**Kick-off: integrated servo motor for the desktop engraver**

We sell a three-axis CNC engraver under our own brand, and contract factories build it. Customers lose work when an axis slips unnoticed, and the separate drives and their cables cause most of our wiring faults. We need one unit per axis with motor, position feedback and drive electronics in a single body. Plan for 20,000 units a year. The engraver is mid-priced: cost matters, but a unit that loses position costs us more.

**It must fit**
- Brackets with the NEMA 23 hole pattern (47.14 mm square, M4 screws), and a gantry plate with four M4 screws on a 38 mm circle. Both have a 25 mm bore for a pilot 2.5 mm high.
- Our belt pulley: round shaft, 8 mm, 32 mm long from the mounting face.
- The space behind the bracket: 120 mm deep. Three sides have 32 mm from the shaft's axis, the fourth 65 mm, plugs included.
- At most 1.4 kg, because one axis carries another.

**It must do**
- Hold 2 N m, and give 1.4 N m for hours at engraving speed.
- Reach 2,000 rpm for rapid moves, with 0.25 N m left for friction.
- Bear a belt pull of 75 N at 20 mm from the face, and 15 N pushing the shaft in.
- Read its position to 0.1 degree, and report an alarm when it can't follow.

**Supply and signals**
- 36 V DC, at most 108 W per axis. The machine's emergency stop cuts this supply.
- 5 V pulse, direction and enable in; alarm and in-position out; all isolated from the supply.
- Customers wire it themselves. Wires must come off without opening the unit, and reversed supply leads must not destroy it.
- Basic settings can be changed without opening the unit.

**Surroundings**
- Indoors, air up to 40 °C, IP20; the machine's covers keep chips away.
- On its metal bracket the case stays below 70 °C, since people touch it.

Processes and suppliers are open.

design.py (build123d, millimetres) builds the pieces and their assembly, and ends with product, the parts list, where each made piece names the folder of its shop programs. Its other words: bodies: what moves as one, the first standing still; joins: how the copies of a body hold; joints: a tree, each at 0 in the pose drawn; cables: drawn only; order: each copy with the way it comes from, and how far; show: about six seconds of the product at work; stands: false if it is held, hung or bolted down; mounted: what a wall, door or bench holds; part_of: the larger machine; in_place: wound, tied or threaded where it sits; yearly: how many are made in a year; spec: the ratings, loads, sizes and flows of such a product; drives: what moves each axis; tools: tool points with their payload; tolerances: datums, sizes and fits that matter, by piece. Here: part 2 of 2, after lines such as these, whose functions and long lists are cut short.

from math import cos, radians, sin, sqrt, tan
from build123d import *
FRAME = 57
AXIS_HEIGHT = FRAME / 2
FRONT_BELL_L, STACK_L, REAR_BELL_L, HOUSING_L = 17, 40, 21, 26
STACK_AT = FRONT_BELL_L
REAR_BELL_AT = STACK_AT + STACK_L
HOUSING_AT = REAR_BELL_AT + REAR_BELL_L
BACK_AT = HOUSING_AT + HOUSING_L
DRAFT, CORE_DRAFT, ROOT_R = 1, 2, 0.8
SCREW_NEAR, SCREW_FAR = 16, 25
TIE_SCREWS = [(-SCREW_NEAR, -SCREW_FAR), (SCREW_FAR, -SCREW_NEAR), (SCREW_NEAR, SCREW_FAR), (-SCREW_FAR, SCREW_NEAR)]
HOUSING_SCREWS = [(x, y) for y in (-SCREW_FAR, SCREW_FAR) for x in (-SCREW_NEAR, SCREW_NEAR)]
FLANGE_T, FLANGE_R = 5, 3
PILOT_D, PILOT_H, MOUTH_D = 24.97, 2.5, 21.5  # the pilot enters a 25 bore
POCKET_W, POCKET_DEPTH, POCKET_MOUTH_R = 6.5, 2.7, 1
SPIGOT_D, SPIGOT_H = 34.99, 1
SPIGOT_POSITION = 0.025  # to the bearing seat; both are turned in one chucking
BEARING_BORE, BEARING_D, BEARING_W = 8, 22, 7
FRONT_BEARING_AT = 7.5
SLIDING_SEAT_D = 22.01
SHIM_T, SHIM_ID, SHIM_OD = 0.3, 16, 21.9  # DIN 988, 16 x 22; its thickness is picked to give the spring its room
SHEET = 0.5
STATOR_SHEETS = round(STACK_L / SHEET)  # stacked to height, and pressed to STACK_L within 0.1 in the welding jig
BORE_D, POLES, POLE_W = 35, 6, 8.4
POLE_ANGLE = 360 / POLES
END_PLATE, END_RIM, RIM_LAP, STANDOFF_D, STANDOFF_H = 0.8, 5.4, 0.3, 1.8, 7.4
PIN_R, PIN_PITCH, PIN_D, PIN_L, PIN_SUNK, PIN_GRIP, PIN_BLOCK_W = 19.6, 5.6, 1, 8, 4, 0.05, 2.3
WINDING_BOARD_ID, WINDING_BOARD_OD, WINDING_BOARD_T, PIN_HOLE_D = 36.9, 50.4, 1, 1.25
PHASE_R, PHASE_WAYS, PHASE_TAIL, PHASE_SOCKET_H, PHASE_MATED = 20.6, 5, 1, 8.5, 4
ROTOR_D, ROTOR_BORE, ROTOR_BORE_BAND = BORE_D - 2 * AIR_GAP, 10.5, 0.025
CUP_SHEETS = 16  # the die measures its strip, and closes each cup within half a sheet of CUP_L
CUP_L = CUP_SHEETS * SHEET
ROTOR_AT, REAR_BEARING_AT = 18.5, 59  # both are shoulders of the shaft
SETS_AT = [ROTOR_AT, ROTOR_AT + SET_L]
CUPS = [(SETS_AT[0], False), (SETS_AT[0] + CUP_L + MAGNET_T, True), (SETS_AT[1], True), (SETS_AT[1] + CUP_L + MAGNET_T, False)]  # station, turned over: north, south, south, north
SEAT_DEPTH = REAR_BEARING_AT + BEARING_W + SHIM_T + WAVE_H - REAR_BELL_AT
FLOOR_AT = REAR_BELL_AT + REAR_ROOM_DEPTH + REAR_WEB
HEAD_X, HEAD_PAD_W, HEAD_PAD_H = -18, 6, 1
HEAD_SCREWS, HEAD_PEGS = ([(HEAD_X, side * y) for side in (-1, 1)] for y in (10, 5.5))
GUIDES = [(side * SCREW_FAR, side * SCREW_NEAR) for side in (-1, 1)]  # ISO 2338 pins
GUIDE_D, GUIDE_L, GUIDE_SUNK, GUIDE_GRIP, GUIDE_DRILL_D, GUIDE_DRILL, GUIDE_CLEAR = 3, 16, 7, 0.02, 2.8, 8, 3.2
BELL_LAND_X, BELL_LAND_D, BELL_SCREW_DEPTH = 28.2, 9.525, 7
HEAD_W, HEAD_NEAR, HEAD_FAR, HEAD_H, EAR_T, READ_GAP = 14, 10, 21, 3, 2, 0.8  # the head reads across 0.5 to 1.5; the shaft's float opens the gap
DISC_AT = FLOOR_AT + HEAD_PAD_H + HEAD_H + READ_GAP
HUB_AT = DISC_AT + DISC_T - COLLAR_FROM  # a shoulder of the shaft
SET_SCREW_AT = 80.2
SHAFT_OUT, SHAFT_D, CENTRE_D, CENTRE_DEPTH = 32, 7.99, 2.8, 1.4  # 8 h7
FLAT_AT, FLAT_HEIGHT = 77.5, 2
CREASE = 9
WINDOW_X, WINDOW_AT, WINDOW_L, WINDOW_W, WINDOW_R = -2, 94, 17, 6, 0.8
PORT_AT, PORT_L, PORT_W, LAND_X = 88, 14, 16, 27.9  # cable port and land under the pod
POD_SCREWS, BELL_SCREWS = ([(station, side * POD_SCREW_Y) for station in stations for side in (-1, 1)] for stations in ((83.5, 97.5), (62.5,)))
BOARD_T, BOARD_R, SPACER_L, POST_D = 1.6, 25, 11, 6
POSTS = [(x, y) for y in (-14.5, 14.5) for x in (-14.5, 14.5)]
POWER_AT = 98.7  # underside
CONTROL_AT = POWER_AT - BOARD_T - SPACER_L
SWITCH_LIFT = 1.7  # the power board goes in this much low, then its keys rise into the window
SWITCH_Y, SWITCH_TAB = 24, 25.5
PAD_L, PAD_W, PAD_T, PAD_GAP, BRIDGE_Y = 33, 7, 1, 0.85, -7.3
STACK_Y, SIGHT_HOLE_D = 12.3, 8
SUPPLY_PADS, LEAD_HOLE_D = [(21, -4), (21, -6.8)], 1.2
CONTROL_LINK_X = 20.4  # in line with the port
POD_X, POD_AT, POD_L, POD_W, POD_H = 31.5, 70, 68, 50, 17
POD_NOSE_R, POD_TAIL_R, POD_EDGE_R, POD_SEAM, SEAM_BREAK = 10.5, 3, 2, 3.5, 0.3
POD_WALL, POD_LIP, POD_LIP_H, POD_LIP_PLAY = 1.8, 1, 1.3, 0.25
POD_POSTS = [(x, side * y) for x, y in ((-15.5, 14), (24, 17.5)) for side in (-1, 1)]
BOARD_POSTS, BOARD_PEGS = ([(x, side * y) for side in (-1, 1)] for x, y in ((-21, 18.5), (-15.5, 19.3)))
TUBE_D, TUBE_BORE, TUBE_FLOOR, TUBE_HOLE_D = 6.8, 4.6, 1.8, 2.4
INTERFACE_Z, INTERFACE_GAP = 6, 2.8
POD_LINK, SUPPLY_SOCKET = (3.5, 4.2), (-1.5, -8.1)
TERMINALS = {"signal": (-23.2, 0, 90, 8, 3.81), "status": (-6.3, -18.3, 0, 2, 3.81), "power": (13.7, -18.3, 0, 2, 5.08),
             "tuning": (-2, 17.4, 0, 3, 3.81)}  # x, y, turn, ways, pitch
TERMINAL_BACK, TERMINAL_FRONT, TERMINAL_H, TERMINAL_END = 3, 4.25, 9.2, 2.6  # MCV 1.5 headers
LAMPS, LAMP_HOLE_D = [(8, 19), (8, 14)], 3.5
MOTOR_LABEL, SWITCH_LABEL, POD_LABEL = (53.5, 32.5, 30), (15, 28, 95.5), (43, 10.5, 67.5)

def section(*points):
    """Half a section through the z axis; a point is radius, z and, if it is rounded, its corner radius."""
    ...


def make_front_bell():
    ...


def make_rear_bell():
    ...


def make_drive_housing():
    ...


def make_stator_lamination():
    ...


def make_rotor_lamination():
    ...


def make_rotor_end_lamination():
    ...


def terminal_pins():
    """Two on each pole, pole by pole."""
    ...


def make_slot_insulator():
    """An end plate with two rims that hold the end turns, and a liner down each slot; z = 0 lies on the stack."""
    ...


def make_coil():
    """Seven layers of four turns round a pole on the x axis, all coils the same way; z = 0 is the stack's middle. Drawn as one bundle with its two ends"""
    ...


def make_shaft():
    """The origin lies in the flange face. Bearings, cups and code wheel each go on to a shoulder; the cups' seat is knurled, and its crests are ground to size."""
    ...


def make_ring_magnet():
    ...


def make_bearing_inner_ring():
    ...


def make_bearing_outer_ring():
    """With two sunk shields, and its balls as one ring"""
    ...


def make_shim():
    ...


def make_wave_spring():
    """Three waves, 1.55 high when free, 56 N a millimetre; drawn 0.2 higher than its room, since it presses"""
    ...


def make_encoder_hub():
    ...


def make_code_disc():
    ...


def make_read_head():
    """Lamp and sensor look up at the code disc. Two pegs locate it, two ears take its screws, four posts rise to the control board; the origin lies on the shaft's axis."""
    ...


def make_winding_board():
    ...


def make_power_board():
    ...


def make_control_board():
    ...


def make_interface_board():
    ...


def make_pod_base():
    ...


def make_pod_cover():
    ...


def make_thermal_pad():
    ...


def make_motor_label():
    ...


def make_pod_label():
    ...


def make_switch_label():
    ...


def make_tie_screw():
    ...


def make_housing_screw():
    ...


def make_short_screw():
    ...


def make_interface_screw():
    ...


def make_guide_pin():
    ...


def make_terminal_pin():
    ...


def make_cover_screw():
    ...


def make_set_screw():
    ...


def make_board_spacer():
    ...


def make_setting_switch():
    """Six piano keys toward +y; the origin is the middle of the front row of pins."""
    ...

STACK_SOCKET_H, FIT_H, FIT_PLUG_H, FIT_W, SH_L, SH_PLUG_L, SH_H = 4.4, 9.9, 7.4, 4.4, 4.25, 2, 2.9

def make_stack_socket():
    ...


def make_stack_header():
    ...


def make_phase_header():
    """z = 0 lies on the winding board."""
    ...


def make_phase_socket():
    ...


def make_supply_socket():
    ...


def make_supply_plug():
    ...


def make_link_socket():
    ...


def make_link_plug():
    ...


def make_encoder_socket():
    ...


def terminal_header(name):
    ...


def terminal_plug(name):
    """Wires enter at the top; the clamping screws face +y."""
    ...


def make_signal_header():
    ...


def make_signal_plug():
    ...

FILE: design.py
def make_status_header():
    return terminal_header("status")


def make_status_plug():
    return terminal_plug("status")


def make_power_header():
    return terminal_header("power")


def make_power_plug():
    return terminal_plug("power")


def make_tuning_socket():
    return terminal_header("tuning")


def make_lamp():
    """A 3 mm LED on its nylon spacer."""
    with BuildPart() as lamp:
        revolve(section((0, 0), (1.9, 0), (1.9, 5.4), (1.5, 5.4), (1.5, 9.6, 1.4), (0, 9.6)), Axis.Z)
    return lamp.part


def rearward(station, x=0, y=0, turn=0):
    """z to the rear, y down."""
    return Plane((x, station, AXIS_HEIGHT - y), (1, 0, 0), (0, 1, 0)).location * Rot(0, 0, turn)


def forward(station, x=0, y=0, turn=0):
    """z toward the shaft's end, y up."""
    return Plane((x, station, AXIS_HEIGHT + y), (1, 0, 0), (0, -1, 0)).location * Rot(0, 0, turn)


def in_cup(station, turned_over, sheet):
    """The place of a cup's sheet, counted the way its dimples point."""
    return forward(station + CUP_L - sheet * SHEET) if turned_over else rearward(station + sheet * SHEET)


def in_pod(x=0, y=0, z=0, turn=0):
    return Plane((POD_X + z, POD_AT + x, AXIS_HEIGHT + y), (0, 1, 0), (1, 0, 0)).location * Rot(0, 0, turn)


def on_top(station, lean=0):
    """On the body's upper side: x to the rear, z up."""
    return Plane((0, station, FRAME), (0, 1, 0), (0, 0, 1)).location * Rot(0, lean, 0)


def lying(width, back):
    """A side-entry socket on its board: its mouth toward +x, its back that far behind its origin."""
    return Plane((-back, 0, width / 2), (0, 1, 0), (1, 0, 0)).location


POWER_TOP, CONTROL_TOP, INTERFACE_TOP = POWER_AT - BOARD_T, CONTROL_AT - BOARD_T, INTERFACE_Z + BOARD_T
SUPPLY_PLACE = in_pod(*SUPPLY_SOCKET, INTERFACE_TOP) * lying(FIT_W, 1)
LINK_PLACES = [forward(CONTROL_TOP, CONTROL_LINK_X) * lying(SH_H, 1.65), in_pod(*POD_LINK, INTERFACE_TOP) * lying(SH_H, 1.65)]
TERMINAL_PLACES = {name: in_pod(x, y, INTERFACE_TOP, turn) for name, (x, y, turn, *_) in TERMINALS.items()}

if __name__ == "__main__":
    stator_lamination, rotor_lamination, insulator, coil = make_stator_lamination(), make_rotor_lamination(), make_slot_insulator(), make_coil()
    end_lamination, magnet, inner_ring, outer_ring = make_rotor_end_lamination(), make_ring_magnet(), make_bearing_inner_ring(), make_bearing_outer_ring()
    tie_screw, housing_screw, short_screw, interface_screw, cover_screw = make_tie_screw(), make_housing_screw(), make_short_screw(), make_interface_screw(), make_cover_screw()
    board_spacer, link_socket, link_plug, lamp = make_board_spacer(), make_link_socket(), make_link_plug(), make_lamp()
    terminal_pin, guide_pin = make_terminal_pin(), make_guide_pin()
    assembly = Compound(children=[
        rearward(0) * make_front_bell(),  # Front bell-1
        *[rearward(STACK_AT + k * SHEET) * stator_lamination for k in range(STATOR_SHEETS)],  # Stator lamination
        forward(STACK_AT) * insulator,  # Slot insulator-1
        rearward(REAR_BELL_AT) * insulator,  # Slot insulator-2
        *[rearward(REAR_BELL_AT + END_RIM - PIN_SUNK, p.X, p.Y) * terminal_pin for p in terminal_pins()],  # Terminal pin
        *[rearward(STACK_AT + STACK_L / 2, turn=k * POLE_ANGLE) * coil for k in range(POLES)],  # Coil
        rearward(REAR_BELL_AT + STANDOFF_H) * make_winding_board(),  # Winding board-1
        rearward(REAR_BELL_AT + STANDOFF_H + WINDING_BOARD_T, 0, PHASE_R) * make_phase_header(),  # Phase header-1
        rearward(REAR_BELL_AT) * make_rear_bell(),  # Rear bell-1
        *[rearward(HOUSING_AT - GUIDE_SUNK, x, y) * guide_pin for x, y in GUIDES],  # Guide pin
        *[forward(POCKET_DEPTH, x, -y, 20) * tie_screw for x, y in TIE_SCREWS],  # Tie screw
        rearward(0) * make_shaft(),  # Shaft-1
        *[in_cup(*cup, k) * rotor_lamination for cup in CUPS for k in range(CUP_SHEETS - 1)],  # Rotor lamination
        *[in_cup(*cup, CUP_SHEETS - 1) * end_lamination for cup in CUPS],  # Rotor end lamination
        *[rearward(station + CUP_L) * magnet for station in SETS_AT],  # Ring magnet
        *[rearward(station) * inner_ring for station in (FRONT_BEARING_AT, REAR_BEARING_AT)],  # Bearing inner ring
        *[rearward(station) * outer_ring for station in (FRONT_BEARING_AT, REAR_BEARING_AT)],  # Bearing outer ring
        rearward(REAR_BEARING_AT + BEARING_W) * make_shim(),  # Shim-1
        rearward(REAR_BEARING_AT + BEARING_W + SHIM_T) * make_wave_spring(),  # Wave spring-1
        rearward(HUB_AT) * make_encoder_hub(),  # Encoder hub-1
        rearward(DISC_AT) * make_code_disc(),  # Code disc-1
        rearward(SET_SCREW_AT, FLAT_HEIGHT + 4) * Rot(0, 90, 0) * make_set_screw(),  # Set screw-1
        rearward(FLOOR_AT + HEAD_PAD_H) * make_read_head(),  # Read head-1
        *[rearward(FLOOR_AT + HEAD_PAD_H + EAR_T, x, y) * short_screw for x, y in HEAD_SCREWS],  # Read head screw
        rearward(HOUSING_AT) * make_drive_housing(),  # Drive housing-1
        *[rearward(BACK_AT, x, y) * housing_screw for x, y in HOUSING_SCREWS],  # Housing screw
        forward(POWER_AT + PAD_GAP, 0, BRIDGE_Y) * make_thermal_pad(),  # Thermal pad-1
        forward(POWER_AT) * make_power_board(),  # Power board-1
        forward(POWER_TOP, WINDOW_X, SWITCH_Y) * make_setting_switch(),  # Setting switch-1
        forward(POWER_TOP, 0, STACK_Y) * make_stack_socket(),  # Stack socket-1
        forward(POWER_TOP, 0, -PHASE_R) * make_phase_socket(),  # Phase socket-1
        *[forward(POWER_TOP, x, y) * board_spacer for x, y in POSTS],  # Board spacer
        forward(CONTROL_AT) * make_control_board(),  # Control board-1
        forward(POWER_TOP - STACK_SOCKET_H, 0, STACK_Y) * make_stack_header(),  # Stack header-1
        forward(CONTROL_TOP, HEAD_X, 0, 90) * make_encoder_socket(),  # Encoder socket-1
        *[forward(CONTROL_TOP, x, y) * short_screw for x, y in POSTS],  # Board screw
        *[place * link_socket for place in LINK_PLACES],  # Link socket
        *[place * Pos(0, 0, SH_L) * link_plug for place in LINK_PLACES],  # Link plug
        in_pod() * make_pod_base(),  # Pod base-1
        *[in_pod(station - POD_AT, y, land - POD_X + POD_WALL) * short_screw for land, screws in ((LAND_X, POD_SCREWS), (BELL_LAND_X, BELL_SCREWS)) for station, y in screws],  # Pod screw
        in_pod(z=INTERFACE_Z) * make_interface_board(),  # Interface board-1
        *[in_pod(x, y, INTERFACE_TOP) * interface_screw for x, y in BOARD_POSTS],  # Interface screw
        SUPPLY_PLACE * make_supply_socket(),  # Supply socket-1
        SUPPLY_PLACE * Pos(0, 0, FIT_H) * make_supply_plug(),  # Supply plug-1
        TERMINAL_PLACES["signal"] * make_signal_header(),  # Signal header-1
        TERMINAL_PLACES["signal"] * Pos(0, 0, TERMINAL_H) * make_signal_plug(),  # Signal plug-1
        TERMINAL_PLACES["status"] * make_status_header(),  # Status header-1
        TERMINAL_PLACES["status"] * Pos(0, 0, TERMINAL_H) * make_status_plug(),  # Status plug-1
        TERMINAL_PLACES["power"] * make_power_header(),  # Power header-1
        TERMINAL_PLACES["power"] * Pos(0, 0, TERMINAL_H) * make_power_plug(),  # Power plug-1
        TERMINAL_PLACES["tuning"] * make_tuning_socket(),  # Tuning socket-1
        in_pod(*LAMPS[0], INTERFACE_TOP) * lamp,  # Power lamp-1
        in_pod(*LAMPS[1], INTERFACE_TOP) * lamp,  # Fault lamp-1
        in_pod() * make_pod_cover(),  # Pod cover-1
        *[in_pod(x, y, INTERFACE_TOP + TUBE_FLOOR) * cover_screw for x, y in POD_POSTS],  # Cover screw
        on_top(MOTOR_LABEL[2]) * make_motor_label(),  # Motor label-1
        on_top(HOUSING_AT + CREASE, DRAFT) * Pos(SWITCH_LABEL[2] - HOUSING_AT - CREASE, 0, 0) * make_switch_label(),  # Switch label-1
        in_pod(POD_LABEL[2] - POD_AT, POD_W / 2, POD_SEAM) * Rot(DRAFT - 90, 0, 0) * Pos(0, -POD_LABEL[1] / 2 - 0.7, 0) * make_pod_label(),  # Pod label-1
    ])


def made(name, material, finish):
    return {name: {"folder": name.lower().replace(" ", "_"), "material": material, "finish": finish}}


def bought(name, what, material, finish, grams, **more):
    return {name: {"bought": what, "material": material, "finish": finish, "grams": grams, **more}}


def copies(name, count, first=1):
    return [f"{name}-{k}" for k in range(first, first + count)]


def put(what, way, travel):
    return {"put": what if isinstance(what, list) else [what], "from": way, "travel": travel}


def bell_fits(face, spigot, seat, seat_d, hole, *more):
    """A bell lies on the stator and centres in its bore; face, spigot and seat are heights in the piece, and hole clocks it. More are features that only one bell has."""
    return {"datums": [[SCREW_FAR, SCREW_NEAR, face], [seat_d / 2, 0, seat], hole],
            "features": [{"at": [SPIGOT_D / 2, 0, spigot], "size": "js6", "position": SPIGOT_POSITION}, {"at": [0, 0, seat], "d": seat_d, "size": "H6"}, *more]}


def wire(d, colour, *points):
    """A lead inside the fixed body, through points with their directions."""
    return {"d": d, "finish": colour + " plastic", "through": [["stator", [round(v, 2) for v in p], [round(v, 3) for v in way.normalized()]] for p, way in points]}


def bend(corner, into, out, r):
    """Start, middle and end of a square bend."""
    return [(corner - into * r, into), (corner + (out - into) * r * (1 - sqrt(0.5)), into + out), (corner + out * r, out)]


def spot(place, *point):
    return (place * Pos(*point)).position


RIGHT, REAR = Vector(1, 0, 0), Vector(0, 1, 0)


def hairpin(start, way, side, r):
    """A half turn toward one side."""
    return bend(start + way * r, way, side, r) + bend(start + way * r + side * 2 * r, side, -way, r)[1:]


def into_pod(point, end, r, turn_at):
    """Through the port, rearward in the pod's neck, and forward again through the notch to a plug; the loop lets the plug be drawn."""
    corner, across = Vector(end.X - 2 * r, point.Y, point.Z), Vector(2 * r, 0, end.Z - point.Z)
    return [*bend(corner, RIGHT, REAR, r), *hairpin(Vector(corner.X, turn_at, corner.Z), REAR, across.normalized(), across.length / 2), (end, -REAR)]


def link_lead(k):
    """From the control board to the interface board."""
    start, end = (spot(place, k - 4.5, 0, SH_L + SH_PLUG_L) for place in LINK_PLACES)
    return wire(0.7, "red" if k == 0 else "light grey", (start, RIGHT), *into_pod(start, end, 3, start.Y + 9))


def supply_lead(k, colour):
    """From the power board to the interface board."""
    start, end, r = spot(forward(POWER_TOP), *SUPPLY_PADS[k], 0), spot(SUPPLY_PLACE, 1.5 - 3 * k, 0, FIT_H + FIT_PLUG_H), 4.8
    corner = start - REAR * (r + 4)
    return wire(1.5, colour, (start, -REAR), *bend(corner, -REAR, RIGHT, r), *into_pod(corner, end, r, corner.Y + r + 1))


STATOR_STACK, COILS, PINS = copies("Stator lamination", STATOR_SHEETS), copies("Coil", POLES), copies("Terminal pin", 2 * POLES)
CUP_STACKS = [[*copies("Rotor lamination", CUP_SHEETS - 1, k * (CUP_SHEETS - 1) + 1), f"Rotor end lamination-{k + 1}"] for k in range(len(CUPS))]
ROTOR_STACK = [sheet for cup in CUP_STACKS for sheet in cup]
ON_POWER_BOARD = ["Setting switch-1", "Stack socket-1", "Phase socket-1"]
ON_CONTROL_BOARD = ["Encoder socket-1", "Link socket-1"]
ON_INTERFACE_BOARD = ["Signal header-1", "Status header-1", "Power header-1", "Tuning socket-1", "Link socket-2", "Supply socket-1", "Power lamp-1", "Fault lamp-1"]
FROM_FRONT, FROM_REAR, FROM_POD, FROM_ABOVE = [0, -1, 0], [0, 1, 0], [1, 0, 0], [0, 0, 1]
SHAFT_LOAD_AT = [0, -20, AXIS_HEIGHT]

product = {
    "name": "Integrated closed-loop stepper servo, 57 mm frame, 2 N m",
    "yearly": 20000,
    "pieces": {
        **made("Front bell", "aluminium A380", "aluminium"),
        **made("Rear bell", "aluminium A380", "black paint"),
        **made("Drive housing", "aluminium A380", "black paint"),
        **made("Stator lamination", "electrical steel M400-50A", "black paint"),  # only the outside of the welded stack is painted
        **made("Rotor lamination", "electrical steel M400-50A", "steel"),
        **made("Rotor end lamination", "electrical steel M400-50A", "steel"),
        **made("Shaft", "stainless steel 303", "stainless steel"),
        **made("Encoder hub", "aluminium 6061-T6", "aluminium"),
        **made("Slot insulator", "PA6 V0", "#e6dfc8 plastic"),
        **made("Pod base", "PC-ABS V0", "black plastic"),
        **made("Pod cover", "PC-ABS V0", "black plastic"),
        **made("Thermal pad", "silicone", "#8fa3b8 rubber"),  # a soft, ceramic-filled gap filler, squeezed 15%
        **made("Motor label", "PET", "#3c403c plastic"),
        **made("Switch label", "PET", "#a9aeb2 plastic"),
        **made("Pod label", "PET", "#c6cacd plastic"),
        **made("Winding board", "FR4", "green plastic"),
        **made("Power board", "FR4", "green plastic"),
        **made("Control board", "FR4", "green plastic"),
        **made("Interface board", "FR4", "green plastic"),
        **bought("Coil", "enamelled copper wire 0.6, class F, 28 turns", "copper", "copper", 8.3),  # the wire is bought, the coil is wound on its pole
        **bought("Terminal pin", "tinned bobbin pin 1 x 8", "brass C260", "tin", 0.05),
        **bought("Ring magnet", "NdFeB N35SH ring magnet 32 x 10.7 x 2, axial", "NdFeB", "nickel", 10.7),
        "Bearing inner ring": {"bought": "BEARING 608"},
        "Bearing outer ring": {"bought": "BEARING 608"},
        **bought("Shim", "shim ring DIN 988, 16 x 22 x 0.3", "spring steel", "steel", 0.3),
        **bought("Wave spring", "wave spring washer for 608 bearing, 48 N", "spring steel", "blackened steel", 0.3, flexible=True),
        # The disc's lines are a dark print on its polished face, 0.04 wide at a radius of 12.7; it is centred under a camera while its glue sets
        **bought("Code disc", "reflective code disc 29, 1000 lines photo-printed on polished aluminium", "aluminium 5052-H32", "aluminium", 0.7),
        **bought("Read head", "reflective optical encoder read head 5 V, 318 lines an inch, A and B, 115 C", "PBT-GF30", "black plastic", 1.5),
        "Guide pin": {"bought": "ISO2338 3x16"},
        # The tie, housing, read head, board, pod and set screws are locked by a nylon patch, which is not drawn
        **bought("Tie screw", "motor through-bolt M3 x 60, pan head with cross recess", "bolt steel 23MnB4", "zinc steel", 3.3, threads=[{"male": True, "d": 3, "pitch": 0.5, "from": [0, 0, -45], "to": [0, 0, -60]}]),
        "Housing screw": {"bought": "ISO7045 M3x35"},
        "Read head screw": {"bought": "ISO7045 M2.5x6"},
        "Board screw": {"bought": "ISO7045 M2.5x6"},
        "Pod screw": {"bought": "ISO7045 M2.5x6"},
        "Interface screw": {"bought": "TAPPING 2.2x6.5"},
        "Cover screw": {"bought": "TAPPING 2.2x9.5"},
        "Set screw": {"bought": "ISO4026 M2.5x4"},
        **bought("Board spacer", "hexagon spacer M2.5 x 11, male-female", "brass C360", "brass", 1.6, threads=[
            {"male": True, "d": 2.5, "pitch": 0.45, "from": [0, 0, 0], "to": [0, 0, -6]},
            {"male": False, "d": 2.5, "pitch": 0.45, "from": [0, 0, SPACER_L], "to": [0, 0, SPACER_L - 6]}]),
        **bought("Setting switch", "piano DIP switch, 6 ways, 24 V 25 mA", "PBT-GF30", "#c8342a plastic", 1.6),
        **bought("Stack socket", "board socket 2 x 10, pitch 1.27, 1 A", "PA6", "black plastic", 0.4),
        **bought("Stack header", "board stacking header 2 x 10, pitch 1.27, 1 A", "PA6", "black plastic", 0.6),
        **bought("Phase socket", "board socket SSQ, 1 x 5, pitch 2.54, 6.3 A", "PA6", "black plastic", 0.6),
        **bought("Phase header", "board stacking header 1 x 5, pitch 2.54, 6.3 A", "PA6", "black plastic", 0.8),
        **bought("Supply socket", "Micro-Fit 3.0 header 43650-0200, 2 ways, 8.5 A", "PA6", "black plastic", 0.7),
        **bought("Supply plug", "Micro-Fit 3.0 plug 43645-0200, 2 ways, 8.5 A", "PA6", "black plastic", 0.6),
        **bought("Link socket", "JST SH socket SM10B, 10 ways, 1 A", "PA6", "#e8e2d0 plastic", 0.2),
        **bought("Link plug", "JST SH plug SHR-10V, 10 ways, 1 A", "PA6", "white plastic", 0.1),
        **bought("Encoder socket", "board socket 1 x 4, pitch 2.54, surface mount, 3 A", "PA6", "black plastic", 0.3),
        **bought("Tuning socket", "terminal header MCV 1.5, 3 ways, pitch 3.81, 8 A", "PA6", "#a4a7a2 plastic", 0.9),
        **bought("Signal header", "terminal header MCV 1.5, 8 ways, pitch 3.81, 8 A", "PA6", "#a4a7a2 plastic", 2.2),
        **bought("Signal plug", "screw terminal plug MC 1.5, 8 ways, pitch 3.81, 8 A", "PA6", "#a4a7a2 plastic", 6),
        **bought("Status header", "terminal header MCV 1.5, 2 ways, pitch 3.81, 8 A", "PA6", "#a4a7a2 plastic", 0.7),
        **bought("Status plug", "screw terminal plug MC 1.5, 2 ways, pitch 3.81, 8 A", "PA6", "#a4a7a2 plastic", 1.6),
        **bought("Power header", "terminal header MCV 1.5, 2 ways, pitch 5.08, 8 A", "PA6", "#a4a7a2 plastic", 0.8),
        **bought("Power plug", "screw terminal plug MC 1.5, 2 ways, pitch 5.08, 8 A", "PA6", "#a4a7a2 plastic", 1.8),
        **bought("Power lamp", "green LED 3 mm on spacer, 2 V 2 mA", "PC", "green plastic", 0.2),
        **bought("Fault lamp", "red LED 3 mm on spacer, 2 V 2 mA", "PC", "red plastic", 0.2),
    },
    "bodies": {
        "stator": ["Front bell-1"],
        "rotor": ["Shaft-1", *ROTOR_STACK, *copies("Ring magnet", 2), *copies("Bearing inner ring", 2), "Encoder hub-1", "Code disc-1", "Set screw-1"],
    },
    "joins": [
        *[[a, b, "weld"] for a, b in zip(STATOR_STACK, STATOR_STACK[1:])],  # four laser seams in the grooves
        *[[coil, "Slot insulator-2", "tie"] for coil in COILS],  # wound round both insulators and varnished
        *[[pin, "Slot insulator-2", "press"] for pin in PINS],
        *[[pin, COILS[k // 2], "solder"] for k, pin in enumerate(PINS)],
        *[[part, "Winding board-1", "solder"] for part in (*PINS, "Phase header-1")],
        *[[a, b, "press"] for cup in CUP_STACKS for a, b in zip(cup, cup[1:])],  # by their dimples, in the die
        *[[sheet, "Shaft-1", "press"] for sheet in ROTOR_STACK],  # on the knurl, a cup at a time
        ["Ring magnet-1", CUP_STACKS[0][-1], "glue"], ["Ring magnet-2", CUP_STACKS[2][0], "glue"],
        *[[ring, "Shaft-1", "press"] for ring in copies("Bearing inner ring", 2)],
        ["Code disc-1", "Encoder hub-1", "glue"],
        *[[pin, "Rear bell-1", "press"] for pin in copies("Guide pin", 2)],
        ["Thermal pad-1", "Drive housing-1", "glue"],  # by its own tack
        *[[part, "Power board-1", "solder"] for part in ON_POWER_BOARD],
        *[[part, "Control board-1", "solder"] for part in (*ON_CONTROL_BOARD, "Stack header-1")],
        *[[part, "Interface board-1", "solder"] for part in ON_INTERFACE_BOARD],
        # The plugs come out by hand: the supply plug is latched, the others held by their contacts and detents
        *[[f"{name} plug-{k}", f"{name} socket-{k}", "press"] for name, k in (("Supply", 1), ("Link", 1), ("Link", 2))],
        *[[f"{name} plug-1", f"{name} header-1", "press"] for name in ("Signal", "Status", "Power")],
        ["Motor label-1", STATOR_STACK[STATOR_SHEETS // 2], "glue"], ["Switch label-1", "Drive housing-1", "glue"], ["Pod label-1", "Pod cover-1", "glue"],
    ],
    # The fits that keep the rotor in the middle of the air gap, and the pilot's in the bracket
    "tolerances": {
        "Front bell": bell_fits(FRONT_BELL_L, FRONT_BELL_L + SPIGOT_H / 2, FRONT_BEARING_AT + BEARING_W / 2, BEARING_D, [*TIE_SCREWS[0], FLANGE_T], {"at": [PILOT_D / 2, 0, -PILOT_H / 2], "size": "js7"}),
        "Rear bell": bell_fits(0, -SPIGOT_H / 2, SEAT_DEPTH / 2, SLIDING_SEAT_D, [*GUIDES[0], REAR_BELL_L - GUIDE_SUNK / 2]),
        "Stator lamination": {"features": [{"at": [0, 0, SHEET / 2], "d": BORE_D, "size": "H6"}]},  # honed as a stack
        **{name: {"features": [{"at": [0, 0, SHEET / 2], "d": ROTOR_BORE, "size": [-ROTOR_BORE_BAND, ROTOR_BORE_BAND]}]} for name in ("Rotor lamination", "Rotor end lamination")},
    },
    "joints": [{"name": "shaft", "type": "hinge", "on": "stator", "moves": "rotor", "at": [0, 0, AXIS_HEIGHT], "axis": FROM_FRONT}],
    # A phase has 56 turns, 0.4 ohm and 3 mH. The rated torque takes 2.8 A peak (5 W in the copper), the peak torque 4.4 A (12 W); the bridge's 6 A would give 2.4 N m.
    "drives": [{"joint": "shaft", "by": ["Stator lamination-12", "Rotor lamination-9"], "rated": 1.4, "peak": 2, "speed": 12000, "brake": False}],
    "tools": [{"on": "Shaft-1", "at": SHAFT_LOAD_AT, "payload_kg": 7.5}],  # a belt's pull of 75 N, not a weight
    # Rails: 36 V (24 to 48), 3 A, from the 10 A supply that the host's three axes share and its emergency stop cuts: power plug, fast 4 A fuse,
    #   a MOSFET that blocks reversed leads, surge diode, supply leads, power board. Two hybrid polymer cans there bear 3.6 A of ripple; the bridge draws 2.3 A at most.
    #   12 V, 0.2 A from the power board's step-down converter: gate drivers and, by the stack header, the control board.
    #   5 V, 0.1 A from 12 V: read head. 3.3 V from a regulator on each board: processor and thermistors; current amplifiers; optocouplers and lamps.
    # Motor: three phases in star, 6 A peak, from the power board's six MOSFETs by the phase header, whose other two posts carry the winding's thermistor.
    # Heat: the processor cuts the current back above 100 C at the winding board or 90 C at the bridge, and raises the alarm 10 C higher.
    # Braking: above 52 V the processor closes the three lower MOSFETs. The winding's inductance holds that short to 2.3 A at any speed, and the rail gets nothing.
    #   The surge diode backs this up at 77 V at most; all that hangs on the rail is rated for 80 V or more. There is no brake and no fan.
    # Encoder: 5 V, A, B and ground by the read head's posts to the processor's counter.
    # Pulse, direction, enable, alarm, in-position and RS232: the pod's terminals and tuning socket, by the link leads to the processor.
    #   The inputs take 5 V; the two outputs switch 60 V, 100 mA. The host's wires go into the three terminal plugs
    "cables": [
        *[link_lead(k) for k in range(10)],
        *[supply_lead(k, colour) for k, colour in enumerate(("black", "red"))],
    ],
    "order": [
        *[{"group": f"cup {k + 1}", "steps": [{"put": cup[:1]}, *[put(sheet, FROM_FRONT if CUPS[k][1] else FROM_REAR, 5) for sheet in cup[1:]]]} for k, cup in enumerate(CUP_STACKS)],
        {"group": "rotor", "steps": [
            {"put": ["Shaft-1"]},
            *[put(piece, FROM_REAR, 70) for piece in ("@cup 1", "Ring magnet-1", "@cup 2", "@cup 3", "Ring magnet-2", "@cup 4")],  # the teeth are then ground, between the shaft's centres
            put(["Bearing inner ring-1", "Bearing outer ring-1"], FROM_FRONT, 50), put(["Bearing inner ring-2", "Bearing outer ring-2"], FROM_REAR, 30)]},
        {"group": "termination", "steps": [{"put": ["Winding board-1"]}, put("Phase header-1", FROM_REAR, 10)]},
        {"group": "wound stator", "steps": [
            {"put": STATOR_STACK[:1]},
            *[put(sheet, FROM_REAR, 10) for sheet in STATOR_STACK[1:]],
            put("Slot insulator-1", FROM_FRONT, 25), put("Slot insulator-2", FROM_REAR, 25),
            put(PINS, FROM_REAR, 10),
            *[{"put": [coil], "in_place": "wound"} for coil in COILS],
            put("@termination", FROM_REAR, 10)]},
        {"group": "code wheel", "steps": [{"put": ["Encoder hub-1"]}, put("Code disc-1", FROM_FRONT, 10), put("Set screw-1", FROM_POD, 10)]},
        {"group": "power stage", "steps": [{"put": ["Power board-1"]}, put(ON_POWER_BOARD, FROM_FRONT, 15)]},
        {"group": "controller", "steps": [{"put": ["Control board-1"]}, put(ON_CONTROL_BOARD, FROM_FRONT, 10), put("Stack header-1", FROM_REAR, 10)]},
        {"group": "interface", "steps": [{"put": ["Interface board-1"]}, put(ON_INTERFACE_BOARD, FROM_POD, 15)]},
        {"group": "drive", "steps": [
            {"put": ["Drive housing-1"]},
            put("Thermal pad-1", FROM_FRONT, 30),
            {"put": ["@power stage"], "path": [[0, 0, -SWITCH_LIFT], [0, -30, 0]]},  # its two supply leads are then led out through the port, with their plug
            put(copies("Board spacer", 4), FROM_FRONT, 35),
            put("@controller", FROM_FRONT, 20),
            put(copies("Board screw", 4), FROM_FRONT, 20)]},
        {"put": ["Rear bell-1"]},
        put(copies("Guide pin", 2), FROM_REAR, 15),
        put("Wave spring-1", FROM_FRONT, 20), put("Shim-1", FROM_FRONT, 20),
        put("@wound stator", FROM_FRONT, 45),
        put("@rotor", FROM_FRONT, 80),
        put("Front bell-1", FROM_FRONT, 60),
        put(copies("Tie screw", 4), FROM_FRONT, 70),
        put("Read head-1", FROM_REAR, 25),
        put(copies("Read head screw", 2), FROM_REAR, 25),
        put("@code wheel", FROM_REAR, 25),
        put("@drive", FROM_REAR, 25),  # the guide pins enter first, and lead both headers into their sockets
        put(copies("Housing screw", 4), FROM_REAR, 45),
        put("Link plug-1", FROM_POD, 10),
        put("Pod base-1", FROM_POD, 15),
        put(copies("Pod screw", 6), FROM_POD, 20),
        put("@interface", FROM_POD, 15),
        put(copies("Interface screw", 2), FROM_POD, 15),
        {"put": ["Link plug-2"], "path": [[0, 3.5, 0], [15, 0, 0]]},
        {"put": ["Supply plug-1"], "path": [[0, 7, 0], [15, 0, 0]]},
        put("Pod cover-1", FROM_POD, 20),
        put(copies("Cover screw", 4), FROM_POD, 25),
        put(["Signal plug-1", "Status plug-1", "Power plug-1"], FROM_POD, 15),
        put(["Motor label-1", "Switch label-1", "Pod label-1"], FROM_ABOVE, 10),
    ],
    "show": [
        {"light": True, "seconds": 0.5},
        {"move": {"shaft": 90}, "seconds": 0.6}, {"move": {"shaft": 180}, "seconds": 0.6},
        {"move": {"shaft": 1080}, "seconds": 2.2, "steady": True},
        {"move": {"shaft": 0}, "seconds": 2.1},
    ],
    "stands": False,
    "mounted": ["Front bell-1"],
    "part_of": "CNC engraver",
    "spec": {
        "grams": 1250, "volts": 36, "watts": 108, "ip": 20,
        "mates": [["Front bell-1", "holes 47.14"], ["Front bell-1", "PCD 38"]],
        "loads": [{"on": "Shaft-1", "newtons": 75, "way": [0, 0, -1], "at": SHAFT_LOAD_AT}, {"on": "Shaft-1", "newtons": 15, "way": FROM_REAR, "at": [0, -SHAFT_OUT, AXIS_HEIGHT]},
                  {"joint": "shaft", "newton_metres": 2}],
    },
}
